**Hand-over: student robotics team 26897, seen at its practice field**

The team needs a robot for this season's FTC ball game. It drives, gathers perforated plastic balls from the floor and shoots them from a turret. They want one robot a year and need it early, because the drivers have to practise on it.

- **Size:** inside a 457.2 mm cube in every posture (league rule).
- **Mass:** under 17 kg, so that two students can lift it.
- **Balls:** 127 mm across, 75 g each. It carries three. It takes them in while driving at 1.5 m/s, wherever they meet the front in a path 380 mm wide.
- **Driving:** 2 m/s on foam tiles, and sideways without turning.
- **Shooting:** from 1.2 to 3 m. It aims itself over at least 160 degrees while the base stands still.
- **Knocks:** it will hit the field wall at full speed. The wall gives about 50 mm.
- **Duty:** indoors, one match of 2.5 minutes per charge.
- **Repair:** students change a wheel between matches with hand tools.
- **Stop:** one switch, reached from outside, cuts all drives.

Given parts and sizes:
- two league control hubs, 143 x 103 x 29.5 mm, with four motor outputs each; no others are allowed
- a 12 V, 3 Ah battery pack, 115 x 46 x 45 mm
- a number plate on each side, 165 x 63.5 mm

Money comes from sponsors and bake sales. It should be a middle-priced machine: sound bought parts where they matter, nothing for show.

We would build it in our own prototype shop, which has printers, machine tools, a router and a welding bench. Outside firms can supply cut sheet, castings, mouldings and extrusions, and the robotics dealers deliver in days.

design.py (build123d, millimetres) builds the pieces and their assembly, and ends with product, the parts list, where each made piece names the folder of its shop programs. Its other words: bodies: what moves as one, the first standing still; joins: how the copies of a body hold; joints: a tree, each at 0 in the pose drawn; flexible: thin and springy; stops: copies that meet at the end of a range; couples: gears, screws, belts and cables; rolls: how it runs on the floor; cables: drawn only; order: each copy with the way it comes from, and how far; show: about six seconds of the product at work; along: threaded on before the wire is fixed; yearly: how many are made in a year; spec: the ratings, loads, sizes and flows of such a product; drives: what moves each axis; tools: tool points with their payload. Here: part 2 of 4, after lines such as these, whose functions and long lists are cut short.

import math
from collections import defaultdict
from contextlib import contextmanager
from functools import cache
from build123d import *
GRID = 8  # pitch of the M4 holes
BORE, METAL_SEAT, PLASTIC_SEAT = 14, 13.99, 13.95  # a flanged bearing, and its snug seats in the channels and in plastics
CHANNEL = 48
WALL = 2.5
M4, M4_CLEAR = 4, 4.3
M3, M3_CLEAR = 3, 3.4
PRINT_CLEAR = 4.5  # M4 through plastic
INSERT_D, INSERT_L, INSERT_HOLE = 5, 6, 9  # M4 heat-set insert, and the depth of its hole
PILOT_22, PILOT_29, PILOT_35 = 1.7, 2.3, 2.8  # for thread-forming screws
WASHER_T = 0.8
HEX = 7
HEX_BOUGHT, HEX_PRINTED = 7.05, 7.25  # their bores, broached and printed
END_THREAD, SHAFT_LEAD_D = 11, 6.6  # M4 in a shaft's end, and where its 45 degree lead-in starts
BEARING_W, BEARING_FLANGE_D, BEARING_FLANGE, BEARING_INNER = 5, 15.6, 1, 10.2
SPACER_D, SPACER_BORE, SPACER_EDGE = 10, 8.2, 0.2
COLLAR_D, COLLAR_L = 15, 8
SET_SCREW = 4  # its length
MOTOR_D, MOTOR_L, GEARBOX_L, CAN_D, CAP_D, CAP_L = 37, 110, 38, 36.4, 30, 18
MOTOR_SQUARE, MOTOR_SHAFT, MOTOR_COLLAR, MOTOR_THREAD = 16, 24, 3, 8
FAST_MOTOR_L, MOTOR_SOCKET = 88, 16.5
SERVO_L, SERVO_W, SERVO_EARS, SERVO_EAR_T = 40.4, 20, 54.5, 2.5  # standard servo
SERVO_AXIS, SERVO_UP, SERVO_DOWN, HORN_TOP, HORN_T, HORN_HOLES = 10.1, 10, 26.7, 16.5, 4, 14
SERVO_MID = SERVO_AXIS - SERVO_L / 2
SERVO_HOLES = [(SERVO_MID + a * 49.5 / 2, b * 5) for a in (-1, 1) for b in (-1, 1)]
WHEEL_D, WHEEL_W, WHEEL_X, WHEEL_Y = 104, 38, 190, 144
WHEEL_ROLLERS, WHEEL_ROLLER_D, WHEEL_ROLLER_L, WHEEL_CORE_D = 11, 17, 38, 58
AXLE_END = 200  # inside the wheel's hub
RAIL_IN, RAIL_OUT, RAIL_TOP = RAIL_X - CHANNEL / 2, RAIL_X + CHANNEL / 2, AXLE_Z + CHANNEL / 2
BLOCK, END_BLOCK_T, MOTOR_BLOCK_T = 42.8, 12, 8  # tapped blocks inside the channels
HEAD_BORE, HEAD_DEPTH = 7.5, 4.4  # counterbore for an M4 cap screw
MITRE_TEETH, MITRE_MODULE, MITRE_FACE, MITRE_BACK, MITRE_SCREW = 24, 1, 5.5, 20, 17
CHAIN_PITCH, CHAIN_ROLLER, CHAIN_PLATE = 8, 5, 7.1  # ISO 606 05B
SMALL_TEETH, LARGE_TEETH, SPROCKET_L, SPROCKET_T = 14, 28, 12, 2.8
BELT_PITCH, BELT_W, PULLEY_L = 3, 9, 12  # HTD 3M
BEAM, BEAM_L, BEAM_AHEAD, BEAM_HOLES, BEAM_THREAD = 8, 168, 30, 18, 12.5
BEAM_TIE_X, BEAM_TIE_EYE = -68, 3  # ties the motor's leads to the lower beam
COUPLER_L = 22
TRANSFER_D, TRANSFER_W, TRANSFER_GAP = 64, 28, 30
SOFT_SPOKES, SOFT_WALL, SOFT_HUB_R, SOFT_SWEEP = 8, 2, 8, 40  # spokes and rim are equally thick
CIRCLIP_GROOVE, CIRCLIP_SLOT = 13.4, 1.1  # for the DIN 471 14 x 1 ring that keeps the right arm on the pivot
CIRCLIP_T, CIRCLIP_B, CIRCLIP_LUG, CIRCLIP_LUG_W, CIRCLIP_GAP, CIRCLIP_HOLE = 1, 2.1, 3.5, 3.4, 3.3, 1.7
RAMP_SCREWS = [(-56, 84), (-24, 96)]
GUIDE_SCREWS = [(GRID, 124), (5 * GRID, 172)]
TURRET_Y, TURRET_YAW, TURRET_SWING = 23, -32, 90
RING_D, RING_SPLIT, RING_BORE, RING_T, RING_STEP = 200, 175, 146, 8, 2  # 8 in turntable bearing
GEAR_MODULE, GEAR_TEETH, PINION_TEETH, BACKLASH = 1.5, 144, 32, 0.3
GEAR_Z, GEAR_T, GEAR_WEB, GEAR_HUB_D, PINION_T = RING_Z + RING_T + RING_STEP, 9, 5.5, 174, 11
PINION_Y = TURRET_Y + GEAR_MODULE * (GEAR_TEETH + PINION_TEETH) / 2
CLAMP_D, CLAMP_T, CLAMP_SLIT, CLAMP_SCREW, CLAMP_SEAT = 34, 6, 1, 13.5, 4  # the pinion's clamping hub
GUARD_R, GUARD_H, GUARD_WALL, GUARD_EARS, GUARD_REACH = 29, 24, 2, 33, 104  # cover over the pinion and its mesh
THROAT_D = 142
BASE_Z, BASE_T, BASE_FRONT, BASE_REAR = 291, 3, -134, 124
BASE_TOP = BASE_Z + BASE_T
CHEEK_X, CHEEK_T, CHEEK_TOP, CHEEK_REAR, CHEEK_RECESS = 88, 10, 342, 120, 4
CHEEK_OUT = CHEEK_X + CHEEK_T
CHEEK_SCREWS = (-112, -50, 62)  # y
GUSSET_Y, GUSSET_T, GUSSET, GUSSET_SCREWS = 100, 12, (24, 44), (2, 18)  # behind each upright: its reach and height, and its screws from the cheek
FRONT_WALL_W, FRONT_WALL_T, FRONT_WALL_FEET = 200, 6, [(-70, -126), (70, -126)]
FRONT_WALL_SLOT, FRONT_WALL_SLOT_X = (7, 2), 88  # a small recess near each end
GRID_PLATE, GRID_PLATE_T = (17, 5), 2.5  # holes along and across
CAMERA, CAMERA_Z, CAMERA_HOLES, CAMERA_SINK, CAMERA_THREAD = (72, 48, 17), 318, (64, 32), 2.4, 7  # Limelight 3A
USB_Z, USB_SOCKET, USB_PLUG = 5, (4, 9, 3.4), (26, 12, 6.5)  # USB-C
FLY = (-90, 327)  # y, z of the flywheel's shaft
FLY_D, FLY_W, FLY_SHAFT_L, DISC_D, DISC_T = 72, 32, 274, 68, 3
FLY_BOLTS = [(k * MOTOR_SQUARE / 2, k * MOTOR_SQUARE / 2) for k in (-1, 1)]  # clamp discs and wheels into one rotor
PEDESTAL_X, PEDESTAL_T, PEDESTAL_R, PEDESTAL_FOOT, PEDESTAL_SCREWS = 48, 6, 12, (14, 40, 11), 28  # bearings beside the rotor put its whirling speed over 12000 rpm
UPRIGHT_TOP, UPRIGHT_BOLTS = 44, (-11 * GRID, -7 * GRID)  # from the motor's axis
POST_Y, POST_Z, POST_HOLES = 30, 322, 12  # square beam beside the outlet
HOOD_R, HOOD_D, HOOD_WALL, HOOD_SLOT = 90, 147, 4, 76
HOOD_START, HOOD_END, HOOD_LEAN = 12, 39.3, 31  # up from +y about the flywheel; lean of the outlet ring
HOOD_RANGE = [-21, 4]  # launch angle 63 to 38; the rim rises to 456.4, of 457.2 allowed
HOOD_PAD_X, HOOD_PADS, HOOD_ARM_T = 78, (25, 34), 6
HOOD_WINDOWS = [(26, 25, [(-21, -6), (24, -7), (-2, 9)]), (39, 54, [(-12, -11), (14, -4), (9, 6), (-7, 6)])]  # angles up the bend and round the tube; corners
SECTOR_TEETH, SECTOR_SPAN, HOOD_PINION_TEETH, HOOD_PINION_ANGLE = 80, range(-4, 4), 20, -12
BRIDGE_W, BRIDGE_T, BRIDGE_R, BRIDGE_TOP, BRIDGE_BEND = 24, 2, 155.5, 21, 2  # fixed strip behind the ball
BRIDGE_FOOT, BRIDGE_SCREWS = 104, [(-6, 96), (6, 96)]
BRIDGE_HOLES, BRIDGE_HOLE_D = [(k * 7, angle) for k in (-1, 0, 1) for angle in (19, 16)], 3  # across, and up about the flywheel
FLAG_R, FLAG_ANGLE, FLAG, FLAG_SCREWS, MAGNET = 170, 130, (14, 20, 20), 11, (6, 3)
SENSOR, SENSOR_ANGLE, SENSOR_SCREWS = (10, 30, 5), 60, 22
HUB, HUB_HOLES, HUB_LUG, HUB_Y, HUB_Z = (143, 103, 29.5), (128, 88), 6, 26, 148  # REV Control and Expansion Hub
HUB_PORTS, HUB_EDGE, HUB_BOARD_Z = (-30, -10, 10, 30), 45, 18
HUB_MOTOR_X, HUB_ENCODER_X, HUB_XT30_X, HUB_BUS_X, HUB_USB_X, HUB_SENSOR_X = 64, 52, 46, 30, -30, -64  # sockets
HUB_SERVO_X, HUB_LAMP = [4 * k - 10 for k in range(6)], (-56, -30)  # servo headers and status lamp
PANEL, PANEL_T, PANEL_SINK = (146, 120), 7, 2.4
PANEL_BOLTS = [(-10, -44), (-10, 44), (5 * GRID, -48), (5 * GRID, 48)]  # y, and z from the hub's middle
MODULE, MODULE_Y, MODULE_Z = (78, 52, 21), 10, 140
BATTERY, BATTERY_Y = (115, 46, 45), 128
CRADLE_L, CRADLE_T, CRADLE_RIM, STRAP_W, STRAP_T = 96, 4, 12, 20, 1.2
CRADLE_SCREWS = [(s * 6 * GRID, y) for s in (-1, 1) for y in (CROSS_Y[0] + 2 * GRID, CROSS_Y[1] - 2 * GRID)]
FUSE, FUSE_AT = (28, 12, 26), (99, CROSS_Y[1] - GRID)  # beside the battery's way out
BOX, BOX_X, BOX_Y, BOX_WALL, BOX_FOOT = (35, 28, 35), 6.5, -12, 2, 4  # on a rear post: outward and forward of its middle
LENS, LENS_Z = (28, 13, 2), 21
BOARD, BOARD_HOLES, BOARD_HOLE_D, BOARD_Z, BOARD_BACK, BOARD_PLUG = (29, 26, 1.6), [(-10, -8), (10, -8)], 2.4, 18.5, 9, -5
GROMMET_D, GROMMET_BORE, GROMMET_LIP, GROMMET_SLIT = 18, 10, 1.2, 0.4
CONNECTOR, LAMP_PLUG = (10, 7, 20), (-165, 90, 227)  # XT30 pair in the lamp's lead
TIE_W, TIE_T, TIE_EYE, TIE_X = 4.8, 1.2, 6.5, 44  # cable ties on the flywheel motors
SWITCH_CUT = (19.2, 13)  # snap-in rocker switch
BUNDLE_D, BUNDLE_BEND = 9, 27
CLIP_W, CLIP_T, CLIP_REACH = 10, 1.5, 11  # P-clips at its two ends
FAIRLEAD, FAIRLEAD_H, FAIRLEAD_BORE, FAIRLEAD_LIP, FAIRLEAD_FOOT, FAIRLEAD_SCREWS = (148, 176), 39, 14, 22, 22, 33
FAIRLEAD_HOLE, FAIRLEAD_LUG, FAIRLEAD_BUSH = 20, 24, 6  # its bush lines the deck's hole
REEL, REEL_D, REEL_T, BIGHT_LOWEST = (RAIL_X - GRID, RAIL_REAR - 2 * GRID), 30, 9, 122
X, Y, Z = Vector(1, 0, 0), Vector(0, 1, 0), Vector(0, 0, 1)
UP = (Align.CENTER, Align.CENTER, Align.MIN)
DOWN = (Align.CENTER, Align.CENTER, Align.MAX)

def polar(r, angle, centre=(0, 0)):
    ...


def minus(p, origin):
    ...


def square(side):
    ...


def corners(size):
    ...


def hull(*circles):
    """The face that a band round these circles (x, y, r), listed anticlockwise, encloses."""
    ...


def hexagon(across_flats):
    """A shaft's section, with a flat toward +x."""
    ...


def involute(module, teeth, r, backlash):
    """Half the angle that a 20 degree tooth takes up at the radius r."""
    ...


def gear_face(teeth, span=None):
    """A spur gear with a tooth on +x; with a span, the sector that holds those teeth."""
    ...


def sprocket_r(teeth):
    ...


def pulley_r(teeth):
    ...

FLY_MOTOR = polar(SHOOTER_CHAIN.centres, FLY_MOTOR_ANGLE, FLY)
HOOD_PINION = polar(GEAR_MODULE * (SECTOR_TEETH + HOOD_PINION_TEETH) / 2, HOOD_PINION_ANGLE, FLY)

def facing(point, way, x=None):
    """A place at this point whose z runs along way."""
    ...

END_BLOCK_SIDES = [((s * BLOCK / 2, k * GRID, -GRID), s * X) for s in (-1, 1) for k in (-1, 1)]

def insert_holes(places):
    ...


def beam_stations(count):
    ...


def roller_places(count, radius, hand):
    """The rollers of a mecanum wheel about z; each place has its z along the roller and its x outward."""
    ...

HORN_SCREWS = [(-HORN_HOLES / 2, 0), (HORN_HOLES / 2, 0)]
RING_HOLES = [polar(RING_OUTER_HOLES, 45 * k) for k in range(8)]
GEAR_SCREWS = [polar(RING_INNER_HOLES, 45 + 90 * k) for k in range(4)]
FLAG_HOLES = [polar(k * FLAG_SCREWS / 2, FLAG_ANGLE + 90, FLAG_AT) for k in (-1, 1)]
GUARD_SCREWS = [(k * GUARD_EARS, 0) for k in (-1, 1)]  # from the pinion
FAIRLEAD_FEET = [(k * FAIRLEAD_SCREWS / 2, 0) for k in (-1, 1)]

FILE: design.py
@cache
def make_turret_pinion():
    with BuildPart() as pinion:
        extrude(gear_face(PINION_TEETH), PINION_T, dir=Z)
        extrude(hexagon(HEX_PRINTED), PINION_T, dir=Z, mode=Mode.SUBTRACT)
        with Locations([(*p, PINION_T) for p in square(MOTOR_SQUARE)]):
            CounterBoreHole(PRINT_CLEAR / 2, 4.2, HEAD_DEPTH)
    return pinion.part


GUARD_INSERTS = [((*p, 0), -Z) for p in GUARD_SCREWS]
FAIRLEAD_INSERTS = [((*p, 0), -Z) for p in FAIRLEAD_FEET]


@cache
def make_pinion_guard():
    """Keeps leads and fingers out of the turret's teeth. Its origin lies on the deck, on the pinion's axis."""
    with BuildPart() as guard:
        with BuildSketch():
            Circle(GUARD_R)
            SlotCenterToCenter(2 * GUARD_EARS, 11)
            Rectangle(2 * GUARD_R, 2 * GUARD_R, align=(Align.CENTER, Align.MAX))
        extrude(amount=GUARD_H)
        Cylinder(GUARD_R - GUARD_WALL, GUARD_H - GUARD_WALL, align=UP, mode=Mode.SUBTRACT)
        Box(2 * (GUARD_R - GUARD_WALL), 2 * GUARD_R, GUARD_H - GUARD_WALL, align=(Align.CENTER, Align.MAX, Align.MIN), mode=Mode.SUBTRACT)
        with Locations((0, TURRET_Y - PINION_Y)):
            Cylinder(GEAR_MODULE * (GEAR_TEETH / 2 + 1) + 2, GUARD_H - GUARD_WALL, align=UP, mode=Mode.SUBTRACT)
            Cylinder(GUARD_REACH, GUARD_H, align=UP, mode=Mode.SUBTRACT)
        insert_holes(GUARD_INSERTS)
    return guard.part


@cache
def make_fairlead():
    """A trumpet over which the turret's bundle runs in any direction, above the home flag and the teeth."""
    bore, rim, throat = FAIRLEAD_BORE / 2, FAIRLEAD_BORE / 2 + FAIRLEAD_LIP, FAIRLEAD_H - FAIRLEAD_LIP
    bush = FAIRLEAD_HOLE / 2 - 0.2
    with BuildPart() as fairlead:
        with BuildSketch(Plane.XZ) as profile:
            with BuildLine():
                Polyline((bore, throat), (bore, -FAIRLEAD_BUSH), (bush, -FAIRLEAD_BUSH), (bush, 0), (FAIRLEAD_FOOT, 0), (FAIRLEAD_FOOT, throat), (rim, FAIRLEAD_H - 3), (rim, FAIRLEAD_H))
                ThreePointArc((rim, FAIRLEAD_H), polar(FAIRLEAD_LIP, 135, (rim, throat)), (bore, throat))
            make_face()
            fillet(profile.vertices().sort_by_distance((bore, -FAIRLEAD_BUSH))[0], 2)
        revolve()
        insert_holes(FAIRLEAD_INSERTS)
    return fairlead.part


CHEEK_HOLES = [(CHEEK_T / 2, y) for y in CHEEK_SCREWS] + [(-x, GUSSET_Y) for x in GUSSET_SCREWS]  # outward of the inner face, y
CHEEK_FEET = [(s * (CHEEK_X + x), y) for s in (-1, 1) for x, y in CHEEK_HOLES]
PEDESTAL_HOLES = [(k * PEDESTAL_SCREWS / 2, PEDESTAL_FOOT[0] / 2) for k in (-1, 1)]  # rearward of the flywheel's axis, and outward of the inner face
PEDESTAL_FEET = [(s * (PEDESTAL_X + x), FLY[0] + y) for s in (-1, 1) for y, x in PEDESTAL_HOLES]


@cache
def make_shooter_base():
    with BuildPart() as base:
        with BuildSketch() as outline:
            with Locations((0, (BASE_FRONT + BASE_REAR) / 2)):
                Rectangle(2 * CHEEK_OUT, BASE_REAR - BASE_FRONT)
            with Locations(Location((*polar(FLAG_R - 15, FLAG_ANGLE), 0), FLAG_ANGLE)):  # lug for the home flag
                Rectangle(30 + FLAG[0], FLAG[1] + 2)
            fillet(outline.vertices(), 3)
            Circle(THROAT_D / 2, mode=Mode.SUBTRACT)
            with Locations((0, FLY[0] + 10)):  # the flywheel dips in here
                RectangleRounded(HOOD_SLOT, FLY_D - 10, 3, mode=Mode.SUBTRACT)
            with Locations((-HOOD_PAD_X - HOOD_ARM_T / 2, FLY[0] + 36)):  # the hood's sector dips in here
                RectangleRounded(HOOD_ARM_T + 3, 50, 2, mode=Mode.SUBTRACT)
            with Locations([(s * 40, 98) for s in (-1, 1)]):  # windows save weight
                RectangleRounded(44, 34, 8, mode=Mode.SUBTRACT)
            with Locations([(s * 74, -101) for s in (-1, 1)]):
                RectangleRounded(20, 30, 8, mode=Mode.SUBTRACT)
            with Locations(GEAR_SCREWS + CHEEK_FEET + PEDESTAL_FEET + FRONT_WALL_FEET + BRIDGE_SCREWS):
                Circle(M4_CLEAR / 2, mode=Mode.SUBTRACT)
            with Locations(FLAG_HOLES):
                Circle(M3_CLEAR / 2, mode=Mode.SUBTRACT)
        extrude(amount=BASE_T)
    return base.part


UPRIGHT_HOLES = [(FLY_MOTOR[0] + k * 2 * GRID, FLY_MOTOR[1] + dz) for k in (-1, 1) for dz in UPRIGHT_BOLTS]
POST_BOLTS = [(POST_Y, POST_Z + GRID / 2 + k * GRID) for k in (0, 1)]
CHEEK_FRONT = BASE_FRONT + FRONT_WALL_T


def cheek_inserts(side):
    return [((y - FLY[0], BASE_TOP - FLY[1], side * x), -Y) for x, y in CHEEK_HOLES]


@cache
def make_cheek(side):
    """Its origin lies on its inner face, on the flywheel's axis. The right one takes the hood's servo."""
    front, rear = minus((CHEEK_FRONT, BASE_TOP), FLY), minus((CHEEK_REAR, CHEEK_TOP), FLY)
    with BuildPart() as cheek:
        with BuildSketch():
            with Locations(front):
                Rectangle(*minus(rear, front), align=Align.MIN)
            Circle(PLASTIC_SEAT / 2, mode=Mode.SUBTRACT)
            with Locations([minus(p, FLY) for p in UPRIGHT_HOLES + POST_BOLTS]):
                Circle(PRINT_CLEAR / 2, mode=Mode.SUBTRACT)
            if side < 0:
                with Locations(Location((*minus(HOOD_PINION, FLY), 0), 180)):
                    with Locations((SERVO_MID, 0)):
                        Rectangle(SERVO_L + 0.6, SERVO_W + 0.6, mode=Mode.SUBTRACT)
                    with Locations(SERVO_HOLES):
                        Circle(PILOT_35 / 2, mode=Mode.SUBTRACT)
        extrude(amount=side * CHEEK_T)
        with BuildSketch(Plane((GUSSET_Y - FLY[0], front[1], 0), Y, -side * X)):  # takes a side blow on the upright down to the base
            Polygon((0, 0), (0, GUSSET[0]), (GUSSET_T, GUSSET[0]), (GUSSET[1], 0), align=None)
        extrude(amount=GUSSET_T / 2, both=True)
        with Locations((FLY_MOTOR[0] - FLY[0], 0, side * CHEEK_T)):  # seat of the upright
            Box(CHANNEL + 0.6, 2 * CHANNEL, 2 * CHEEK_RECESS, mode=Mode.SUBTRACT)
        insert_holes(cheek_inserts(side))
    return cheek.part


PEDESTAL_INSERTS = [((y, BASE_TOP - FLY[1], x), -Y) for y, x in PEDESTAL_HOLES]


@cache
def make_pedestal():
    """Carries the flywheel's shaft close beside the rotor. Its origin lies on its inner face, on the axis."""
    width, length, high = PEDESTAL_FOOT
    sole = BASE_TOP - FLY[1]
    with BuildPart() as pedestal:
        with BuildSketch():
            add(hull((0, 0, PEDESTAL_R), *[(k * (length / 2 - 3), sole + high - 3, 2) for k in (-1, 1)]))
            Circle(PLASTIC_SEAT / 2, mode=Mode.SUBTRACT)
        extrude(amount=PEDESTAL_T, dir=Z)
        with Locations((0, sole)):
            Box(length, high, width, align=(Align.CENTER, Align.MIN, Align.MIN))
        insert_holes(PEDESTAL_INSERTS)
    return pedestal.part


@cache
def make_camera_wall():
    """Its origin is the middle of its lower front edge."""
    feet = [(x, y - BASE_FRONT) for x, y in FRONT_WALL_FEET]
    with BuildPart() as wall:
        Box(FRONT_WALL_W, FRONT_WALL_T, CHEEK_TOP - BASE_TOP, align=(Align.CENTER, Align.MIN, Align.MIN))
        chamfer(wall.edges().group_by(Axis.Y)[0], 0.8)
        with Locations(feet):
            Cylinder(6, 20, align=UP)
        insert_holes([((x, y, 0), -Z) for x, y in feet])
        with Locations([facing((x, FRONT_WALL_T, CAMERA_Z - BASE_TOP + z), Y) for x, z in corners(CAMERA_HOLES)]):
            CounterBoreHole(PRINT_CLEAR / 2, 4.2, CAMERA_SINK)
        with BuildSketch(Plane.XZ), Locations([(k * FRONT_WALL_SLOT_X, CAMERA_Z - BASE_TOP + 3) for k in (-1, 1)]):
            SlotOverall(*FRONT_WALL_SLOT, rotation=90)
        extrude(amount=-FRONT_WALL_T / 2, mode=Mode.SUBTRACT)
    return wall.part


@cache
def make_grid_plate():
    with BuildPart() as plate:
        with BuildSketch():
            RectangleRounded(GRID_PLATE[0] * GRID, GRID_PLATE[1] * GRID, 2)
            with GridLocations(GRID, GRID, *GRID_PLATE):
                Circle(M4_CLEAR / 2, mode=Mode.SUBTRACT)
        extrude(amount=GRID_PLATE_T)
    return plate.part


@cache
def make_inertia_disc():
    with BuildPart() as disc:
        with BuildSketch():
            Circle(DISC_D / 2)
            add(hexagon(HEX_BOUGHT), mode=Mode.SUBTRACT)
            with Locations(FLY_BOLTS):
                Circle(M4_CLEAR / 2, mode=Mode.SUBTRACT)
        extrude(amount=DISC_T)
    return disc.part


HOOD_INSERTS = [((s * HOOD_PAD_X, *polar(HOOD_R, a - HOOD_START)), s * X) for s in (-1, 1) for a in HOOD_PADS]


@cache
def make_hood():
    """A tube bent about the flywheel's axis, which is its origin. Its lower end lies on z = 0."""
    outlet = Plane(origin=(0, *polar(HOOD_R, HOOD_END - HOOD_START)), z_dir=(0, *polar(1, 180 - HOOD_LEAN - HOOD_START)))
    with BuildPart() as hood:
        with BuildSketch(), Locations(Location((0, HOOD_R, 0), 90)):
            Circle(HOOD_D / 2)
        revolve(axis=Axis.X, revolution_arc=60)
        with BuildSketch(Plane.YZ):  # pads for the arms
            add(hull(*[(*polar(HOOD_R, a - HOOD_START), 6) for a in HOOD_PADS]))
        extrude(amount=HOOD_PAD_X, both=True)
        with BuildSketch(Plane.XY.rotated((-5, 0, 0))), Locations(Location((0, HOOD_R, 0), 90)):
            Circle(HOOD_D / 2 - HOOD_WALL)
        revolve(axis=Axis.X, revolution_arc=70, mode=Mode.SUBTRACT)
        split(bisect_by=outlet, keep=Keep.BOTTOM)
        for up, aside, shape in HOOD_WINDOWS:
            for side in (-1, 1):
                with BuildSketch(Rot(up - HOOD_START, 0, 0) * Pos(0, HOOD_R) * Rot(0, 0, -side * aside) * facing((0, HOOD_D / 2, 0), -Y, X)) as window:
                    Polygon(*[(side * x, y) for x, y in shape[::side]], align=None)
                    fillet(window.vertices(), 1.5)
                extrude(amount=3 * HOOD_WALL, mode=Mode.SUBTRACT)
        with Locations([facing(*place) for place in HOOD_INSERTS]):
            Cylinder(INSERT_D / 2, INSERT_L + 1, align=DOWN, mode=Mode.SUBTRACT)
    return hood.part


@cache
def make_hood_arm(toothed):
    pads = [polar(HOOD_R, a) for a in HOOD_PADS]
    with BuildPart() as arm:
        with BuildSketch():
            add(hull((0, 0, 12), *[(*p, 6) for p in pads]))
            if toothed:
                with Locations(polar(math.dist(HOOD_PINION, FLY), HOOD_PINION_ANGLE - HOOD_RANGE[0])):  # room for the pinion when the hood is back
                    Circle(GEAR_MODULE * (HOOD_PINION_TEETH / 2 + 2), mode=Mode.SUBTRACT)
                add(gear_face(SECTOR_TEETH, SECTOR_SPAN))
                Polygon((0, 0), polar(58, 8), polar(58, HOOD_PADS[0]), align=None)
            Circle(PLASTIC_SEAT / 2, mode=Mode.SUBTRACT)
            with Locations(pads):
                Circle(PRINT_CLEAR / 2, mode=Mode.SUBTRACT)
        extrude(amount=HOOD_ARM_T, dir=Z)
    return arm.part


@cache
def make_hood_pinion():
    with BuildPart() as pinion:
        extrude(gear_face(HOOD_PINION_TEETH), HOOD_ARM_T, dir=Z)
        with Locations(HORN_SCREWS):
            Hole(M3_CLEAR / 2)
    return pinion.part


BRIDGE_START = -5  # the rolled part begins here, up from +y about the flywheel
BRIDGE_LEG = (FLY[1] - BASE_TOP + (BRIDGE_R + BRIDGE_T) * math.sin(math.radians(BRIDGE_START)) - BRIDGE_T - BRIDGE_BEND * (1 - math.sin(math.radians(BRIDGE_START)))) / math.cos(math.radians(BRIDGE_START))
BRIDGE_KNEE = polar(BRIDGE_LEG, BRIDGE_START - 90, polar(BRIDGE_R + BRIDGE_T + BRIDGE_BEND, BRIDGE_START))  # centre of the foot's bend
BRIDGE_TOE = BRIDGE_FOOT - FLY[0]


@cache
def make_bridge():
    """Backs the ball between the base and the swinging hood. Its origin is the flywheel's axis."""
    with BuildPart() as bridge:
        with BuildSketch(Plane.YZ):
            with BuildLine():
                ends = []
                for r, bend in ((BRIDGE_R, BRIDGE_BEND + BRIDGE_T), (BRIDGE_R + BRIDGE_T, BRIDGE_BEND)):
                    ThreePointArc(polar(r, BRIDGE_TOP), (r, 0), polar(r, BRIDGE_START))
                    Line(polar(r, BRIDGE_START), polar(bend, 180 + BRIDGE_START, BRIDGE_KNEE))
                    ThreePointArc(*(polar(bend, a, BRIDGE_KNEE) for a in (180 + BRIDGE_START, 225, 270)))
                    Line(polar(bend, 270, BRIDGE_KNEE), (BRIDGE_TOE, BRIDGE_KNEE[1] - bend))
                    ends.append((polar(r, BRIDGE_TOP), (BRIDGE_TOE, BRIDGE_KNEE[1] - bend)))
                for a, b in zip(*ends):
                    Line(a, b)
            make_face()
        extrude(amount=BRIDGE_W / 2, both=True)
        with Locations([(x, y - FLY[0], 0) for x, y in BRIDGE_SCREWS]):
            Hole(M4_CLEAR / 2)
        with Locations([facing((x, *polar(BRIDGE_R + BRIDGE_T + 1, angle)), (0, *polar(1, angle))) for x, angle in BRIDGE_HOLES]):
            Cylinder(BRIDGE_HOLE_D / 2, BRIDGE_T + 2, align=DOWN, mode=Mode.SUBTRACT)
    return bridge.part


@cache
def make_home_flag():
    with BuildPart() as flag:
        with BuildSketch():
            RectangleRounded(*FLAG[:2], 2)
        extrude(amount=FLAG[2])
        Cylinder(MAGNET[0] / 2 + 0.1, MAGNET[1], align=UP, mode=Mode.SUBTRACT)
        with Locations([(0, k * FLAG_SCREWS / 2, FLAG[2]) for k in (-1, 1)]):
            Hole(PILOT_29 / 2, 9)
    return flag.part


# ======================================================================== carriers of the electrics
@cache
def make_hub_panel():
    """Ties an inner plate to the front post and carries a hub. Turned over, it serves the other side."""
    heads = {(y - HUB_Y, k * (z - HUB_Z)) for y, z in GUIDE_SCREWS + RAMP_SCREWS[1:] for k in (-1, 1)}
    with BuildPart() as panel:
        with BuildSketch():
            RectangleRounded(*PANEL, 5)
            with Locations(sorted(heads)):
                Circle(4.5, mode=Mode.SUBTRACT)
            with Locations(corners(HUB_HOLES)):
                Circle(PILOT_29 / 2, mode=Mode.SUBTRACT)
            with Locations((44, 0)):
                RectangleRounded(44, 72, 6, mode=Mode.SUBTRACT)
            with Locations((-46, 0)):
                RectangleRounded(40, 72, 6, mode=Mode.SUBTRACT)
        extrude(amount=PANEL_T)
        with Locations([(y - HUB_Y, z, PANEL_T) for y, z in PANEL_BOLTS]):
            CounterBoreHole(PRINT_CLEAR / 2, 4.2, PANEL_SINK)
    return panel.part


@cache
def make_cradle():
    with BuildPart() as cradle:
        with BuildSketch():
            RectangleRounded(BATTERY[0] + 9, CRADLE_L, 5)
            with Locations([(x, y - BATTERY_Y) for x, y in CRADLE_SCREWS]):
                Circle(PRINT_CLEAR / 2, mode=Mode.SUBTRACT)
            with Locations([(0, s * (BATTERY[1] / 2 + 1.25)) for s in (-1, 1)]):  # for the strap
                Rectangle(STRAP_W + 2, 2.5, mode=Mode.SUBTRACT)
        extrude(amount=CRADLE_T)
        with BuildSketch(Plane.XY.offset(CRADLE_T)):
            RectangleRounded(BATTERY[0] + 7, BATTERY[1] + 7, 3)
            Rectangle(BATTERY[0] + 1, BATTERY[1] + 1, mode=Mode.SUBTRACT)
            Rectangle(STRAP_W + 6, 2 * BATTERY[1], mode=Mode.SUBTRACT)
        extrude(amount=CRADLE_RIM)
    return cradle.part


BOX_FRONT = BOX_Y - BOX[1] / 2


@cache
def make_post_box(side):
    """Stands on a rear post and is open at the back: the lamp on the right, the main switch on the left."""
    x = side * BOX_X
    with BuildPart() as box:
        with Locations((x, BOX_Y)):
            Box(*BOX, align=UP)
        chamfer(box.edges().group_by(Axis.Z)[-1], 0.8)
        with Locations((0, (BOX_Y + BOX[1] / 2 + CHANNEL / 2) / 2)):
            Box(CHANNEL, CHANNEL / 2 - BOX_Y - BOX[1] / 2, BOX_FOOT, align=UP)
        with Locations((x, BOX_Y + 2 * BOX_WALL, BOX_FOOT)):
            Box(BOX[0] - 2 * BOX_WALL, BOX[1], BOX[2] - BOX_FOOT - BOX_WALL, align=UP, mode=Mode.SUBTRACT)
        with Locations([(k * 2 * GRID, 2 * GRID, 0) for k in (-1, 1)]):
            Hole(PRINT_CLEAR / 2)
        if side < 0:
            with Locations(facing((x, BOX_FRONT, LENS_Z), -Y, X)):
                Box(LENS[0] + 0.4, LENS[1] + 0.4, LENS[2], align=DOWN, mode=Mode.SUBTRACT)
                Box(LENS[0] - 3, LENS[1] - 3, 2 * BOX_WALL, align=DOWN, mode=Mode.SUBTRACT)
            with Locations([facing((x + u, BOX_FRONT + BOARD_BACK, BOARD_Z + v), Y) for u, v in BOARD_HOLES]):
                Cylinder(2.7, BOARD_BACK - 2 * BOX_WALL, align=DOWN)
                Cylinder(PILOT_22 / 2, 6.5, align=DOWN, mode=Mode.SUBTRACT)
        else:
            with Locations((x, BOX_Y + 2, BOX[2])):
                Box(*SWITCH_CUT, 2 * BOX_WALL, mode=Mode.SUBTRACT)
    return box.part


@cache
def make_lens():
    with BuildPart() as lens:
        with BuildSketch():
            RectangleRounded(*LENS[:2], 1)
        extrude(amount=LENS[2])
    return lens.part


@cache
def make_lamp_board():
    with BuildPart() as board:
        with BuildSketch():
            Rectangle(*BOARD[:2])
            with Locations(BOARD_HOLES):
                Circle(BOARD_HOLE_D / 2, mode=Mode.SUBTRACT)
        extrude(amount=BOARD[2])
    return board.part


# ======================================================================== bought parts
@cache
def make_button_screw(d, length):
    """ISO 7380."""
    head, high = 0.95 * d, 0.55 * d
    with BuildPart() as screw:
        with BuildSketch(Plane.XZ):
            with BuildLine():
                Polyline((0.39 * d, high), (0, high), (0, -length), (0.39 * d, -length), (d / 2, 0.12 * d - length), (d / 2, 0), (head, 0), (head, 0.08 * d))
                RadiusArc((head, 0.08 * d), (0.39 * d, high), -1.1 * d)
            make_face()
        revolve()
        with BuildSketch(Plane.XY.offset(high)):
            add(hexagon(0.625 * d))
        extrude(amount=-0.33 * d, mode=Mode.SUBTRACT)
    return screw.part


@cache
def make_cap_screw(length):
    """ISO 4762 M4."""
    with BuildPart() as screw:
        Cylinder(3.5, M4, align=UP)
        Cylinder(M4 / 2, length, align=DOWN)
        rims = screw.edges().filter_by(GeomType.CIRCLE).group_by(Axis.Z)
        chamfer(rims[0] + rims[-1], 0.4)
        with BuildSketch(Plane.XY.offset(M4)):
            add(hexagon(3))
        extrude(amount=-2.2, mode=Mode.SUBTRACT)
    return screw.part


@cache
def make_tapping_screw(d, length):
    head, high = 0.95 * d, 0.83 * d
    with BuildPart() as screw:
        with BuildSketch(Plane.XZ):
            Polygon((0, -length), (0.1 * d, -length), (d / 2, 0.8 * d - length), (d / 2, 0), (head, 0), (head, 0.58 * high), (0.65 * head, high), (0, high), align=None)
        revolve()
        with Locations((0, 0, high)), PolarLocations(0, 2, angular_range=180):
            Box(d, 0.2 * d, high, mode=Mode.SUBTRACT)
    return screw.part


@cache
def make_set_screw(length):
    """ISO 4026 M4."""
    with BuildPart() as screw:
        Cylinder(M4 / 2, length, align=DOWN)
        chamfer(screw.edges().group_by(Axis.Z)[0], 0.45)
        extrude(hexagon(2), 1.5, dir=-Z, mode=Mode.SUBTRACT)
    return screw.part


@cache
def make_lock_nut():
    """ISO 10511 M4."""
    with BuildPart() as nut:
        extrude(hexagon(7), 3.2, dir=Z)
        Cylinder(3.3, 5, align=UP)
        chamfer(nut.edges().group_by(Axis.Z)[-1], 0.5)
        Hole(M4 / 2)
    return nut.part


@cache
def make_ring(d, bore, start, end):
    with BuildPart() as ring:
        with Locations((0, 0, start)):
            Cylinder(d / 2, end - start, align=UP)
        if bore:
            Hole(bore / 2)
    return ring.part


@cache
def make_circlip():
    """As it sits on the groove's floor, with its gap toward -y."""
    inner, eye = CIRCLIP_GROOVE / 2, (CIRCLIP_GAP + CIRCLIP_LUG_W) / 2
    drop = math.sqrt((inner + CIRCLIP_LUG - CIRCLIP_HOLE) ** 2 - eye**2)
    with BuildPart() as ring:
        with BuildSketch() as outline:
            with Locations((0, 0.2 * CIRCLIP_B)):  # it thins toward its lugs
                Circle(inner + 0.8 * CIRCLIP_B)
            with Locations([(k * eye, -0.6 * inner) for k in (-1, 1)]):
                Rectangle(CIRCLIP_LUG_W, inner + CIRCLIP_LUG, align=(Align.CENTER, Align.MAX))
            Circle(inner + CIRCLIP_LUG, mode=Mode.INTERSECT)
            Circle(inner, mode=Mode.SUBTRACT)
            Rectangle(CIRCLIP_GAP, inner + 2 * CIRCLIP_LUG, align=(Align.CENTER, Align.MAX), mode=Mode.SUBTRACT)
            fillet(outline.vertices(), 0.15 * CIRCLIP_B)
            with Locations([(k * eye, -drop) for k in (-1, 1)]):
                Circle(CIRCLIP_HOLE / 2, mode=Mode.SUBTRACT)
        extrude(amount=CIRCLIP_T)
    return ring.part


def ball_track(play):
    """The row of balls, which keeps a bearing's rings together."""
    return Solid.make_torus(BEARING_INNER / 2, 0.8 + play).moved(Pos(0, 0, BEARING_FLANGE - BEARING_W / 2))


@cache
def make_bearing_outer():
    """The flange stands on z = 0."""
    with BuildPart() as ring:
        Cylinder(BEARING_FLANGE_D / 2, BEARING_FLANGE, align=UP)
        Cylinder(BORE / 2, BEARING_W - BEARING_FLANGE, align=DOWN)
        chamfer(ring.edges().group_by(Axis.Z)[0], 0.3)
        Hole(BEARING_INNER / 2 + 0.1)
        add(ball_track(0.04), mode=Mode.SUBTRACT)
    return ring.part


@cache
def make_bearing_inner():
    with BuildPart() as ring:
        with BuildSketch(Plane.XY.offset(BEARING_FLANGE)):
            Circle(BEARING_INNER / 2)
            add(hexagon(HEX_BOUGHT), mode=Mode.SUBTRACT)
        extrude(amount=-BEARING_W)
        add(ball_track(0))
    return ring.part


def hub_bore(*screws):
    """Cuts a hexagon bore along z, and a set screw's hole on its +x flat at each of these heights."""
    extrude(hexagon(HEX_BOUGHT), 50, both=True, mode=Mode.SUBTRACT)
    for z in screws:
        with Locations(facing((0, 0, z), X)):
            Cylinder(M4 / 2, COLLAR_D, align=UP, mode=Mode.SUBTRACT)


COUPLER_SCREWS = (5, COUPLER_L - 5)
SPROCKET_SCREW = 4.5


@cache
def make_collar(length, screws):
    with BuildPart() as collar:
        Cylinder(COLLAR_D / 2, length, align=UP)
        chamfer(collar.edges().filter_by(GeomType.CIRCLE), 0.5)
        hub_bore(*screws)
    return collar.part


PINCH_SCREW = facing((CLAMP_SCREW, CLAMP_SEAT, CLAMP_T / 2), Y)


@cache
def make_clamping_hub():
    """As drawn shut on its shaft, with the goBILDA square of tapped holes."""
    with BuildPart() as hub:
        with BuildSketch():
            Circle(CLAMP_D / 2)
            add(hexagon(HEX), mode=Mode.SUBTRACT)
            Rectangle(CLAMP_D, CLAMP_SLIT, align=(Align.MIN, Align.CENTER), mode=Mode.SUBTRACT)
            with Locations((CLAMP_SCREW - M3, CLAMP_SEAT)):
                Rectangle(CLAMP_D, CLAMP_D, align=Align.MIN, mode=Mode.SUBTRACT)
            with Locations(square(MOTOR_SQUARE)):
                Circle(M4 / 2, mode=Mode.SUBTRACT)
        extrude(amount=CLAMP_T)
        with Locations(PINCH_SCREW):
            Cylinder(M3_CLEAR / 2, CLAMP_SEAT, align=DOWN, mode=Mode.SUBTRACT)
            Cylinder(M3 / 2, CLAMP_D, align=DOWN, mode=Mode.SUBTRACT)
    return hub.part


@cache
def make_motor_can(start, end):
    """The brushed motor and its encoder cap, from so far behind the face to so far."""
    with BuildPart() as can:
        with Locations((0, 0, -start)):
            Cylinder(CAN_D / 2, end - start - CAP_L, align=DOWN)
        fillet(can.edges().group_by(Axis.Z)[0], 1.5)
        with Locations((0, 0, -end)):
            Cylinder(CAP_D / 2, CAP_L, align=UP)
            with Locations((MOTOR_SOCKET - 2.5, 0, 8)):  # socket for the power and encoder leads
                Box(5, 12, CAP_L - 8, align=UP)
        if not start:
            face_holes()
    return can.part


def face_holes():
    Cylinder(4.1, MOTOR_THREAD, align=DOWN, mode=Mode.SUBTRACT)
    with Locations(square(MOTOR_SQUARE)):
        Cylinder(M4 / 2, MOTOR_THREAD, align=DOWN, mode=Mode.SUBTRACT)


@cache
def make_gearbox():
    with BuildPart() as box:
        Cylinder(MOTOR_D / 2, GEARBOX_L, align=DOWN)
        chamfer(box.edges().filter_by(GeomType.CIRCLE), 0.6)
        with BuildSketch(Plane.XY.offset(-10), Plane.XY.offset(5 - GEARBOX_L)):  # seams of the ring gear
            Circle(MOTOR_D / 2)
            Circle(MOTOR_D / 2 - 0.4, mode=Mode.SUBTRACT)
        extrude(amount=0.5, mode=Mode.SUBTRACT)
        face_holes()
    return box.part


@cache
def make_motor_shaft():
    with BuildPart() as shaft:
        extrude(hexagon(HEX), MOTOR_SHAFT, dir=Z)
        Cylinder(4, MOTOR_THREAD - 0.5, align=DOWN)
        with Locations((0, 0, 0.2)):
            Cylinder(SPACER_D / 2, MOTOR_COLLAR - 0.2, align=UP)
        with Locations((0, 0, MOTOR_SHAFT)):
            Hole(M4 / 2, END_THREAD)
    return shaft.part


@cache
def make_mitre_gear():
    """The pitch cone's apex is the origin, and the hub points to +z."""
    pitch, lean = MITRE_MODULE * MITRE_TEETH / 2, math.sqrt(0.5)
    toe = 1 - MITRE_FACE / (pitch / lean)
    virtual = MITRE_TEETH / lean

    def flank(height, way):  # a point of the heel, so far above the pitch cone
        r = MITRE_MODULE * virtual / 2 + height
        return Vector(pitch + height * lean, way * r * math.radians(involute(MITRE_MODULE, virtual, r, 0.25)), pitch - height * lean)

    heights = [MITRE_MODULE * h for h in (-1.6, -0.7, 0, 0.5, 0.95)]
    heel = [flank(h, -1) for h in heights] + [flank(h, 1) for h in heights[::-1]]
    tooth = Solid.make_loft([Wire.make_polygon([p * f for p in heel]) for f in (toe, 1)], ruled=True)
    root = (pitch - 1.25 * MITRE_MODULE * lean, pitch + 1.25 * MITRE_MODULE * lean)
    with BuildPart() as gear:
        with BuildSketch(Plane.XZ):
            Polygon((0, root[1] * toe), (root[0] * toe, root[1] * toe), root, (root[0] - 1, root[1] + 1), (7, root[1] + 1), (7, MITRE_BACK - 0.3), (5, MITRE_BACK - 0.3), (5, MITRE_BACK), (0, MITRE_BACK), align=None)
        revolve()
        with PolarLocations(0, MITRE_TEETH):
            add(tooth)
        hub_bore(MITRE_SCREW)
    return gear.part


@cache
def make_sprocket(teeth):
    """A tooth gap lies on +x."""
    r = sprocket_r(teeth)
    with BuildPart() as sprocket:
        with BuildSketch(Plane.XY.offset(SPROCKET_L)):
            Circle(r + 2.3)
            with PolarLocations(0, teeth):
                add(hull((r, 0, CHAIN_ROLLER / 2 + 0.1), (r + 3.6, 0, 4.2)), mode=Mode.SUBTRACT)
        extrude(amount=-SPROCKET_T)
        with Locations((0, 0, 0.3)):
            Cylinder(COLLAR_D / 2, SPROCKET_L - 0.3, align=UP)
        Cylinder(SPACER_D / 2, 1, align=UP)
        hub_bore(SPROCKET_SCREW)
    return sprocket.part


@cache
def make_chain(loop):
    pins = [Vector(loop.point(k)) for k in range(loop.count)]
    links = [Location((p + q) / 2, math.degrees(math.atan2(q.Y - p.Y, q.X - p.X))) for p, q in zip(pins, pins[1:] + pins[:1])]
    with BuildPart() as chain:
        for plates, near in ((links[::2], 1.5), (links[1::2], 2.4)):  # inner and outer links
            with BuildSketch(Plane.XY.offset(near), Plane.XY.offset(-near - 0.9)), Locations(plates):
                SlotCenterToCenter(CHAIN_PITCH, CHAIN_PLATE - (near > 2) * 0.6)
            extrude(amount=0.9)
        with Locations(pins):
            Cylinder(CHAIN_ROLLER / 2, 3)
            Cylinder(1.15, 8.2)
    return chain.part


@cache
def make_pulley(teeth):
    """A groove lies on +x."""
    r = pulley_r(teeth) - 0.4
    with BuildPart() as pulley:
        with BuildSketch(Plane.XY.offset(0.3)):
            Circle(r)
            with PolarLocations(r - 0.3, teeth):
                Circle(1.08, mode=Mode.SUBTRACT)
        extrude(amount=PULLEY_L - 0.6)
        with Locations((0, 0, 0.3), (0, 0, PULLEY_L - 1.2)):
            Cylinder(round(r + 2), 0.9, align=UP)
        Cylinder(SPACER_D / 2, PULLEY_L, align=UP)
        hub_bore()
    return pulley.part


@cache
def make_belt(loop):
    tooth = [(-0.3, -0.38), (-0.24, -1.05), (-0.1, -1.45), (0.1, -1.45), (0.24, -1.05), (0.3, -0.38)]
    with BuildPart() as belt:
        with BuildSketch():
            add(hull((0, 0, loop.r1 + 0.8), (loop.centres, 0, loop.r2 + 0.8)))
            Polygon(*[loop.point(k + along, out) for k in range(loop.count) for along, out in tooth][::-1], align=None, mode=Mode.SUBTRACT)
        extrude(amount=BELT_W / 2, both=True)
    return belt.part

WHEEL_CIRCLE = (WHEEL_D - WHEEL_ROLLER_D) / 2
WHEEL_ROLLER = (WHEEL_D, WHEEL_ROLLER_D, WHEEL_ROLLER_L, 3.1)


@cache
def make_wheel_cage(hand):
    """Both side plates of a mecanum wheel, with the roller axles between their twisted tabs."""
    places = roller_places(WHEEL_ROLLERS, WHEEL_CIRCLE, hand)
    with BuildPart() as cage:
        with BuildSketch(Plane.XY.offset(WHEEL_W / 2 - 4.5), Plane.XY.offset(0.5 - WHEEL_W / 2)):
            Circle(WHEEL_CORE_D / 2 + 5)
            Circle(WHEEL_CORE_D / 2, mode=Mode.SUBTRACT)
        extrude(amount=4)
        for end in (-1, 1):
            lean = end * hand
            with BuildSketch(*[place * Pos(0, 0, end * (WHEEL_ROLLER_L / 2 + 1.05)) for place in places]):
                add(hull((0, 0, 5.4), (-11.5, 0.5 * lean + 3.5, 2), (-11.5, 0.5 * lean - 3.5, 2)))
            extrude(amount=0.75, both=True)
        with Locations(places):
            Cylinder(1.5, WHEEL_ROLLER_L + 2)
        with Locations([place * Pos(0, 0, end * (WHEEL_ROLLER_L / 2 + 2.4)) for place in places for end in (-1, 1)]):
            Cylinder(2.4, 1.4)
    return cage.part


@cache
def make_wheel_core():
    """+z is the outer side."""
    with BuildPart() as core:
        Cylinder(WHEEL_CORE_D / 2, WHEEL_W - 1.4)
        Cylinder(SPACER_D / 2, WHEEL_X - RAIL_OUT - BEARING_FLANGE, align=DOWN)
        with Locations((0, 0, AXLE_END - WHEEL_X)):
            Cylinder(5.5, WHEEL_W, align=UP, mode=Mode.SUBTRACT)
        with PolarLocations(16, 4):
            Hole(M4_CLEAR / 2)
        hub_bore()
    return core.part


@cache
def make_rubber_wheel(d, width, vanes):
    """With vanes it is a compliant wheel; without, a hard-cored flywheel."""
    with BuildPart() as wheel:
        Cylinder(d / 2, width, align=UP)
        fillet(wheel.edges().filter_by(GeomType.CIRCLE), 1)
        if vanes:
            with BuildSketch(), PolarLocations(0, vanes):
                add(hull((11.5, 0, 1.8), (*polar(d / 2 - 4 - d / 16, 22), d / 16)))
            extrude(amount=width, mode=Mode.SUBTRACT)
        else:
            with BuildSketch(Plane.XY, Plane.XY.offset(width - 10)):
                Circle(d / 2 - 8)
                Circle(16, mode=Mode.SUBTRACT)
            extrude(amount=10, mode=Mode.SUBTRACT)
            with Locations(square(MOTOR_SQUARE)):
                Hole(M4_CLEAR / 2)
        hub_bore()
    return wheel.part


@cache
def make_soft_wheel():
    """A thin rim on curved spokes, which fold under a ball."""
    rim = TRANSFER_D / 2 - SOFT_WALL
    with BuildPart() as wheel:
        with BuildSketch():
            Circle(TRANSFER_D / 2)
            Circle(rim, mode=Mode.SUBTRACT)
            Circle(SOFT_HUB_R)
            with BuildLine(mode=Mode.PRIVATE):
                spoke = ThreePointArc((SOFT_HUB_R - 1, 0), polar((SOFT_HUB_R + rim) / 2, SOFT_SWEEP / 4), polar(rim + 0.5, SOFT_SWEEP))
            with PolarLocations(0, SOFT_SPOKES):
                SlotArc(spoke, SOFT_WALL)
        extrude(amount=TRANSFER_W)
        hub_bore()
    return wheel.part


@cache
def make_turntable(outer):
    with BuildPart() as ring:
        with BuildSketch(Plane.XY.offset(0 if outer else RING_STEP)):
            Circle(RING_D / 2 if outer else RING_SPLIT / 2 - 0.25)
            Circle(RING_SPLIT / 2 + 0.25 if outer else RING_BORE / 2, mode=Mode.SUBTRACT)
        extrude(amount=RING_T)
        chamfer(ring.edges().filter_by(GeomType.CIRCLE), 0.5)
        with Locations(RING_HOLES if outer else GEAR_SCREWS):
            Hole(M4 / 2)
    return ring.part


@cache
def make_servo_case():
    """The ears' underside is z = 0, and the output stands on the z axis."""
    with BuildPart() as case:
        with BuildSketch(Plane.XY.offset(-SERVO_DOWN)), Locations((SERVO_MID, 0)):
            RectangleRounded(SERVO_L, SERVO_W, 1)
        extrude(amount=SERVO_DOWN + SERVO_UP)
        with BuildSketch():
            with Locations((SERVO_MID, 0)):
                RectangleRounded(SERVO_EARS, SERVO_W, 1.6)
            with Locations(SERVO_HOLES):
                Circle(2.1, mode=Mode.SUBTRACT)
        extrude(amount=SERVO_EAR_T)
        with Locations((0, 0, SERVO_UP)):
            Cylinder(6.5, 1.6, align=UP)
            Cylinder(3.05, 8, mode=Mode.SUBTRACT)
    return case.part


@cache
def make_servo_output():
    """The 25-tooth spline with its round horn."""
    with BuildPart() as output:
        with Locations((0, 0, HORN_TOP)):
            Cylinder(SERVO_W / 2, HORN_T, align=DOWN)
            Cylinder(4.2, HORN_TOP - SERVO_UP - 1.8, align=DOWN)
            Cylinder(2.95, HORN_TOP - SERVO_UP + 3.5, align=DOWN)
        with Locations(HORN_SCREWS):
            Hole(M3 / 2)
    return output.part


@cache
def make_camera():
    """Its back is z = 0."""
    with BuildPart() as camera:
        with BuildSketch():
            RectangleRounded(*CAMERA[:2], 3)
        extrude(amount=CAMERA[2])
        chamfer(camera.edges().group_by(Axis.Z)[-1], 1)
        with Locations((0, 7, CAMERA[2])):
            Cone(6, 9, 3, align=DOWN, mode=Mode.SUBTRACT)
        with Locations((16, 1, CAMERA[2])):
            Hole(2, 2)
        with Locations((CAMERA[0] / 2, USB_Z, CAMERA[2] / 2)):
            Box(*USB_SOCKET, align=(Align.MAX, Align.CENTER, Align.CENTER), mode=Mode.SUBTRACT)
        with Locations(corners(CAMERA_HOLES)):
            Cylinder(M4 / 2, CAMERA_THREAD, align=UP, mode=Mode.SUBTRACT)
    return camera.part


@cache
def make_usb_plug():
    """The socket's mouth is x = 0."""
    with BuildPart() as plug:
        Box(*USB_PLUG, align=(Align.MIN, Align.CENTER, Align.CENTER))
        fillet(plug.edges().filter_by(Axis.X), 2.5)
        Box(*USB_SOCKET, align=(Align.MAX, Align.CENTER, Align.CENTER))
    return plug.part


HUB_SOCKETS = (  # x, y, length, width
    [(HUB_MOTOR_X, y, 8, 10) for y in HUB_PORTS] + [(x, y, 6, 11) for x in (HUB_ENCODER_X, HUB_SENSOR_X) for y in HUB_PORTS]
    + [(x, s * HUB_EDGE, 11, 6) for x in (HUB_XT30_X, HUB_BUS_X, HUB_USB_X) for s in (-1, 1)] + [(x, HUB_EDGE, 2.6, 7.8) for x in HUB_SERVO_X] + [(*HUB_LAMP, 4, 4)])


@cache
def make_hub_case():
    with BuildPart() as case:
        with BuildSketch():
            RectangleRounded(*HUB[:2], 5)
        extrude(amount=HUB[2])
        chamfer(case.edges().group_by(Axis.Z)[-1], 1.5)
        with Locations((0, 0, 2)):
            Box(HUB[0] - 5, HUB[1] - 5, HUB[2] - 4, align=UP, mode=Mode.SUBTRACT)
        with Locations(corners(HUB_HOLES)):
            Cylinder(6.5, HUB[2] - 2, align=UP)
        with Locations([(x, y, HUB[2]) for x, y in corners(HUB_HOLES)]):
            CounterBoreHole(M3_CLEAR / 2, 3.5, HUB[2] - HUB_LUG)
        for x, y, length, width in HUB_SOCKETS:
            with Locations((x, y, HUB[2])):
                Box(length, width, 6, mode=Mode.SUBTRACT)
    return case.part


@cache
def make_hub_board():
    """The hub's board with its four motor bridges, processor and keyed sockets."""
    with BuildPart() as board:
        with BuildSketch(Plane.XY.offset(HUB_BOARD_Z)):
            Rectangle(HUB[0] - 5, HUB[1] - 5)
            with Locations(corners(HUB_HOLES)):
                Rectangle(14, 14, mode=Mode.SUBTRACT)
        extrude(amount=-1.6)
        with Locations([(34, y, HUB_BOARD_Z) for y in HUB_PORTS]):
            Box(14, 11, 2.5, align=UP)
        with Locations((-15, 0, HUB_BOARD_Z)):
            Box(22, 22, 2, align=UP)
        for x, y, length, width in HUB_SOCKETS:
            with Locations((x, y, HUB_BOARD_Z)):
                Box(length, width, HUB[2] - HUB_BOARD_Z, align=UP)
    return board.part


@cache
def make_servo_module():
    with BuildPart() as module:
        with BuildSketch():
            RectangleRounded(*MODULE[:2], 4)
        extrude(amount=MODULE[2])
        chamfer(module.edges().group_by(Axis.Z)[-1], 1.5)
        with Locations((-10, 10, MODULE[2])):  # the label's recess
            Box(50, 24, 0.8, mode=Mode.SUBTRACT)
        with Locations([(x, -MODULE[1] / 2, MODULE[2] / 2) for x in beam_stations(6)]):  # servo sockets
            Box(3, 6, 8, mode=Mode.SUBTRACT)
        with Locations([(MODULE[0] / 2, y, MODULE[2] / 2) for y in beam_stations(6)]):  # their signal inputs
            Box(6, 3, 8, mode=Mode.SUBTRACT)
    return module.part


@cache
def make_battery():
    with BuildPart() as pack:
        Box(*BATTERY, align=UP)
        fillet(pack.edges().filter_by(Axis.X), 8)
    return pack.part


@cache
def make_strap():
    high = BATTERY[2] + CRADLE_T
    with BuildPart() as strap:
        with BuildSketch(Plane.YZ):
            for grow, mode in ((STRAP_T, Mode.ADD), (0, Mode.SUBTRACT)):
                add(hull(*[(u * (BATTERY[1] / 2 - r), v, r + grow) for u, v, r in ((-1, 0.1, 0.1), (1, 0.1, 0.1), (1, high - 8, 8), (-1, high - 8, 8))]), mode=mode)
        extrude(amount=STRAP_W / 2, both=True)
    return strap.part


TIE_OUT = CAN_D / 2 + TIE_EYE  # the leads pass this far from a motor's axis


@cache
def make_cable_tie():
    """Holds a bundle of leads, on +x, against a motor's can."""
    with BuildPart() as tie:
        with BuildSketch():
            for grow, mode in ((TIE_T, Mode.ADD), (0, Mode.SUBTRACT)):
                add(hull((0, 0, CAN_D / 2 + grow), (TIE_OUT, 0, TIE_EYE + grow)), mode=mode)
            with Locations((0, CAN_D / 2 + TIE_T / 2)):  # its ratchet head
                Rectangle(5, 4, align=(Align.CENTER, Align.MIN))
        extrude(amount=TIE_W / 2, both=True)
    return tie.part


@cache
def make_beam_tie():
    """Goes round a square beam and the leads that lie on its +x face."""
    with BuildPart() as tie:
        with BuildSketch():
            for grow, mode in ((TIE_T, Mode.ADD), (0, Mode.SUBTRACT)):
                add(hull((-BEAM / 2, BEAM / 2, grow + 0.02), (-BEAM / 2, -BEAM / 2, grow + 0.02), (BEAM / 2, -BEAM / 2, grow + 0.02), (BEAM / 2 + BEAM_TIE_EYE, 0, BEAM_TIE_EYE + grow),
                         (BEAM / 2, BEAM / 2, grow + 0.02)), mode=mode)
            with Locations((0, BEAM / 2 + TIE_T / 2)):  # its ratchet head
                Rectangle(5, 4, align=(Align.CENTER, Align.MIN))
        extrude(amount=TIE_W / 2, both=True)
    return tie.part


CLIP_EYE = (CLIP_REACH, 0, BUNDLE_D / 2 + CLIP_T)


@cache
def make_p_clip():
    """Its screw is the z axis, and the bundle runs along y."""
    with BuildPart() as clip:
        with BuildSketch(Plane.XZ):
            with Locations((-CLIP_W / 2, 0)):
                Rectangle(CLIP_W / 2 + CLIP_REACH, 2 * CLIP_T, align=Align.MIN)
            with Locations((CLIP_EYE[0], CLIP_EYE[2])):
                Circle(BUNDLE_D / 2 + CLIP_T)
                Circle(BUNDLE_D / 2, mode=Mode.SUBTRACT)
        extrude(amount=CLIP_W / 2, both=True)
        Hole(M4_CLEAR / 2)
    return clip.part


@cache
def make_reel():
    """A spring reel, screwed through its middle; the cord leaves by the nose on -x."""
    with BuildPart() as reel:
        Cylinder(REEL_D / 2, REEL_T, align=UP)
        fillet(reel.edges().group_by(Axis.Z)[-1], 2)
        with Locations((-REEL_D / 2, 0)):
            Cylinder(3, REEL_T, align=UP)
        Hole(M4_CLEAR / 2)
    return reel.part


FUSE_SCREW = (FUSE_AT[0] - FUSE[0] / 2 - 5, FUSE_AT[1])


@cache
def make_fuse_holder():
    with BuildPart() as holder:
        Box(*FUSE, align=UP)
        fillet(holder.edges().group_by(Axis.Z)[-1], 2)
        with Locations((FUSE_SCREW[0] - FUSE_AT[0], 0)):
            Box(11, FUSE[1] - 2, 3, align=UP)
            Hole(M4_CLEAR / 2)
    return holder.part


@cache
def make_grommet():
    """Sits in a channel's bore; the wall lies between z = 0 and -WALL. It is slit, and goes round the leads once their plugs are through the bare bore."""
    with BuildPart() as grommet:
        with Locations((0, 0, 0), (0, 0, -WALL - GROMMET_LIP)):
            Cylinder(GROMMET_D / 2, GROMMET_LIP, align=UP)
        Cylinder(BORE / 2, WALL, align=DOWN)
        Hole(GROMMET_BORE / 2)
        Box(GROMMET_D, GROMMET_SLIT, 4 * WALL, align=(Align.MIN, Align.CENTER, Align.CENTER), mode=Mode.SUBTRACT)
    return grommet.part


@cache
def make_connector():
    with BuildPart() as connector:
        Box(*CONNECTOR)
        chamfer(connector.edges().filter_by(Axis.Z).group_by(Axis.X)[-1], 1.5)
    return connector.part


@cache
def make_main_switch():
    """The panel's face is z = 0."""
    with BuildPart() as switch:
        Box(21, 15, 2, align=UP)
        Box(SWITCH_CUT[0] - 0.2, SWITCH_CUT[1] - 0.2, 11, align=DOWN)
        with BuildSketch(Plane.XZ):
            Polygon((-8, 2), (8, 2), (8, 5), (0, 3), (-8, 2.5), align=None)  # the rocker
            Polygon((-SWITCH_CUT[0] / 2 - 0.4, -BOX_WALL), (-9, -7), (9, -7), (SWITCH_CUT[0] / 2 + 0.4, -BOX_WALL), align=None)  # the barbs
        extrude(amount=4, both=True)
        with Locations([(k * 3.5, 0, -11) for k in (-1, 1)]):
            Box(0.8, 4.8, 6, align=DOWN)
    return switch.part


@cache
def make_home_switch():
    with BuildPart() as switch:
        with BuildSketch():
            RectangleRounded(*SENSOR[:2], 3)
            with Locations([(0, k * SENSOR_SCREWS / 2) for k in (-1, 1)]):
                Circle(M3_CLEAR / 2, mode=Mode.SUBTRACT)
        extrude(amount=SENSOR[2])
    return switch.part


# ======================================================================== where each copy goes, in the order of assembly
PLACES, BODIES, JOINS, ORDER = defaultdict(list), defaultdict(list, chassis=[]), [], []
JOINTS, COUPLES, DRIVES, STOPS, ROLLING = [], [], [], [], []
STEPS = [ORDER]
TURRET = Location((0, TURRET_Y, 0), TURRET_YAW)


def axis_of(place):
    return Plane(place).z_dir


def listed(v):
    return [round(c, 4) for c in v]


def copy(piece, place, body):
    PLACES[piece].append(place)
    BODIES[body].append(name := f"{piece}-{len(PLACES[piece])}")
    return name


def step(names, *moves):
    """The moves lead from the place outward."""
    entry = {"put": names}
    if len(moves) == 1:
        entry |= {"from": listed(moves[0].normalized()), "travel": round(moves[0].length, 1)}
    elif moves:
        entry["path"] = [listed(move) for move in moves]
    STEPS[-1].append(entry)


def put(piece, place, *moves, body="chassis"):
    name = copy(piece, place, body)
    step([name], *moves)
    return name


@contextmanager
def group(name, *moves):
    """What is put inside this is built on the bench and then goes in as one."""
    STEPS.append([])
    yield
    steps = STEPS.pop()
    STEPS[-1].append({"group": name, "steps": steps})
    step(["@" + name], *moves)


def screw(kind, length, place, *then, body="chassis"):
    """Into tapped metal it goes with medium thread locker, unless it passes through a clear plate, which that would craze."""
    return put(f"{kind}x{length}", place, axis_of(place) * (length + 1), *then, body=body)


def button(length, place, *then, body="chassis"):
    return screw("Button screw M4", length, place, *then, body=body)


def bolt(length, grip, place, *then, nut=(), body="chassis"):
    button(length, place, *then, body=body)
    put("Lock nut", place * Pos(0, 0, -grip) * Rot(180, 0, 0), axis_of(place) * (grip - length - 2), *nut, body=body)


def inserts(host, place, holes, body="chassis"):
    for hole in holes:
        seat = place * facing(*hole)
        JOINS.append([put("Insert", seat, axis_of(seat) * 10, body=body), host, "press"])  # melted in with a hot tip


def put_shaft(name, place, *moves, body):
    """Turns a flat toward the place's x."""
    put(name, place * Rot(0, 0, 90), *moves, body=body)


def set_screw(hub, z, body):
    """On the +x flat of a hub's bore, with thread locker."""
    place = hub * facing((HEX / 2 + SET_SCREW, 0, z), X)
    put("Set screw", place, axis_of(place) * 6, body=body)


def bearing(place, host, fixed, turning, *then):
    outer, inner = copy("Bearing outer ring", place, fixed), copy("Bearing inner ring", place, turning)
    step([outer, inner], axis_of(place) * 8, *then)
    JOINS.append([outer, host, "press"])


def end_screw(place, body, *then):
    """The hexagon carries the torque. This screw only closes the stack, and its nylon patch locks it for both ways of turning."""
    put("Washer", place, axis_of(place) * 12, *then, body=body)
    put("Locking screw", place * Pos(0, 0, WASHER_T), axis_of(place) * 20, *then, body=body)


def motor(kind, place, fixed, turning, phase=0, *moves):
    """Returns its case and its shaft."""
    names = [copy(f"{kind} {part}", place, fixed) for part in (("can",) if kind == "Flywheel motor" else ("gearbox", "can"))]
    names.append(copy(f"{kind} shaft", place * Rot(0, 0, phase), turning))
    step(names, *moves)
    return [names[0], names[-1]]


def motor_screws(place, body, depth=HEAD_DEPTH):
    for x, y in square(MOTOR_SQUARE):
        screw("Cap screw M4", 10, place * Pos(x, y, -depth), body=body)


def servo(place, fixed, turning, move, ears_first, phase=0):
    names = [copy("Servo case", place, fixed), copy("Servo output", place * Rot(0, 0, phase), turning)]
    step(names, move)
    for x, y in SERVO_HOLES:
        screw("Tapping screw 3.5", 9.5, place * (facing((x, y, 0), -Z) if ears_first else facing((x, y, SERVO_EAR_T), Z)), body=fixed)
    return names


def across(x, centre, phase=0, side=1):
    """A place on a shaft that runs along x through this y, z."""
    return facing((x, *centre), side * X, (0, *polar(1, phase)))


def hinge(name, on, place, **more):
    JOINTS.append({"name": name, "type": "hinge", "on": on, "moves": name, "at": listed(place.position), "axis": listed(axis_of(place)), **more})


def drive(joint, by, stall, rpm, **more):
    """Rated for a third of the stall torque."""
    DRIVES.append({"joint": joint, "by": by, "rated": round(stall / 3, 2), "peak": round(stall, 2), "speed": round(rpm * 6), **more})


def wrap(piece, place, body):
    name = copy(piece, place, body)
    STEPS[-1].append({"put": [name], "in_place": "opened" if "chain" in piece else "tied" if "tie" in piece else "wound"})
    return name


def cable_tie(place, host, body, piece="Cable tie"):
    JOINS.append([wrap(piece, place, body), host, "tie"])


def p_clip(place, length, wall, body):
    put("P-clip", place, axis_of(place) * 20, body=body)
    bolt(length, 2 * CLIP_T + wall, place * Pos(0, 0, 2 * CLIP_T), body=body)


SIDES = {-1: "right", 1: "left"}
DROP = -Z * 60  # out through a rail's open side


def inside_rail(side, y, z):
    return facing((side * (RAIL_IN + WALL), y, z), side * X)


def end_block(place, skip=()):
    put("End block", place, axis_of(place) * 20)
    for point, way in END_BLOCK_SIDES:
        seat = place * facing(Vector(point) + way * (CHANNEL - BLOCK) / 2, way)
        if all(math.dist(seat.position, p) > 1 for p in skip):
            button(8, seat)
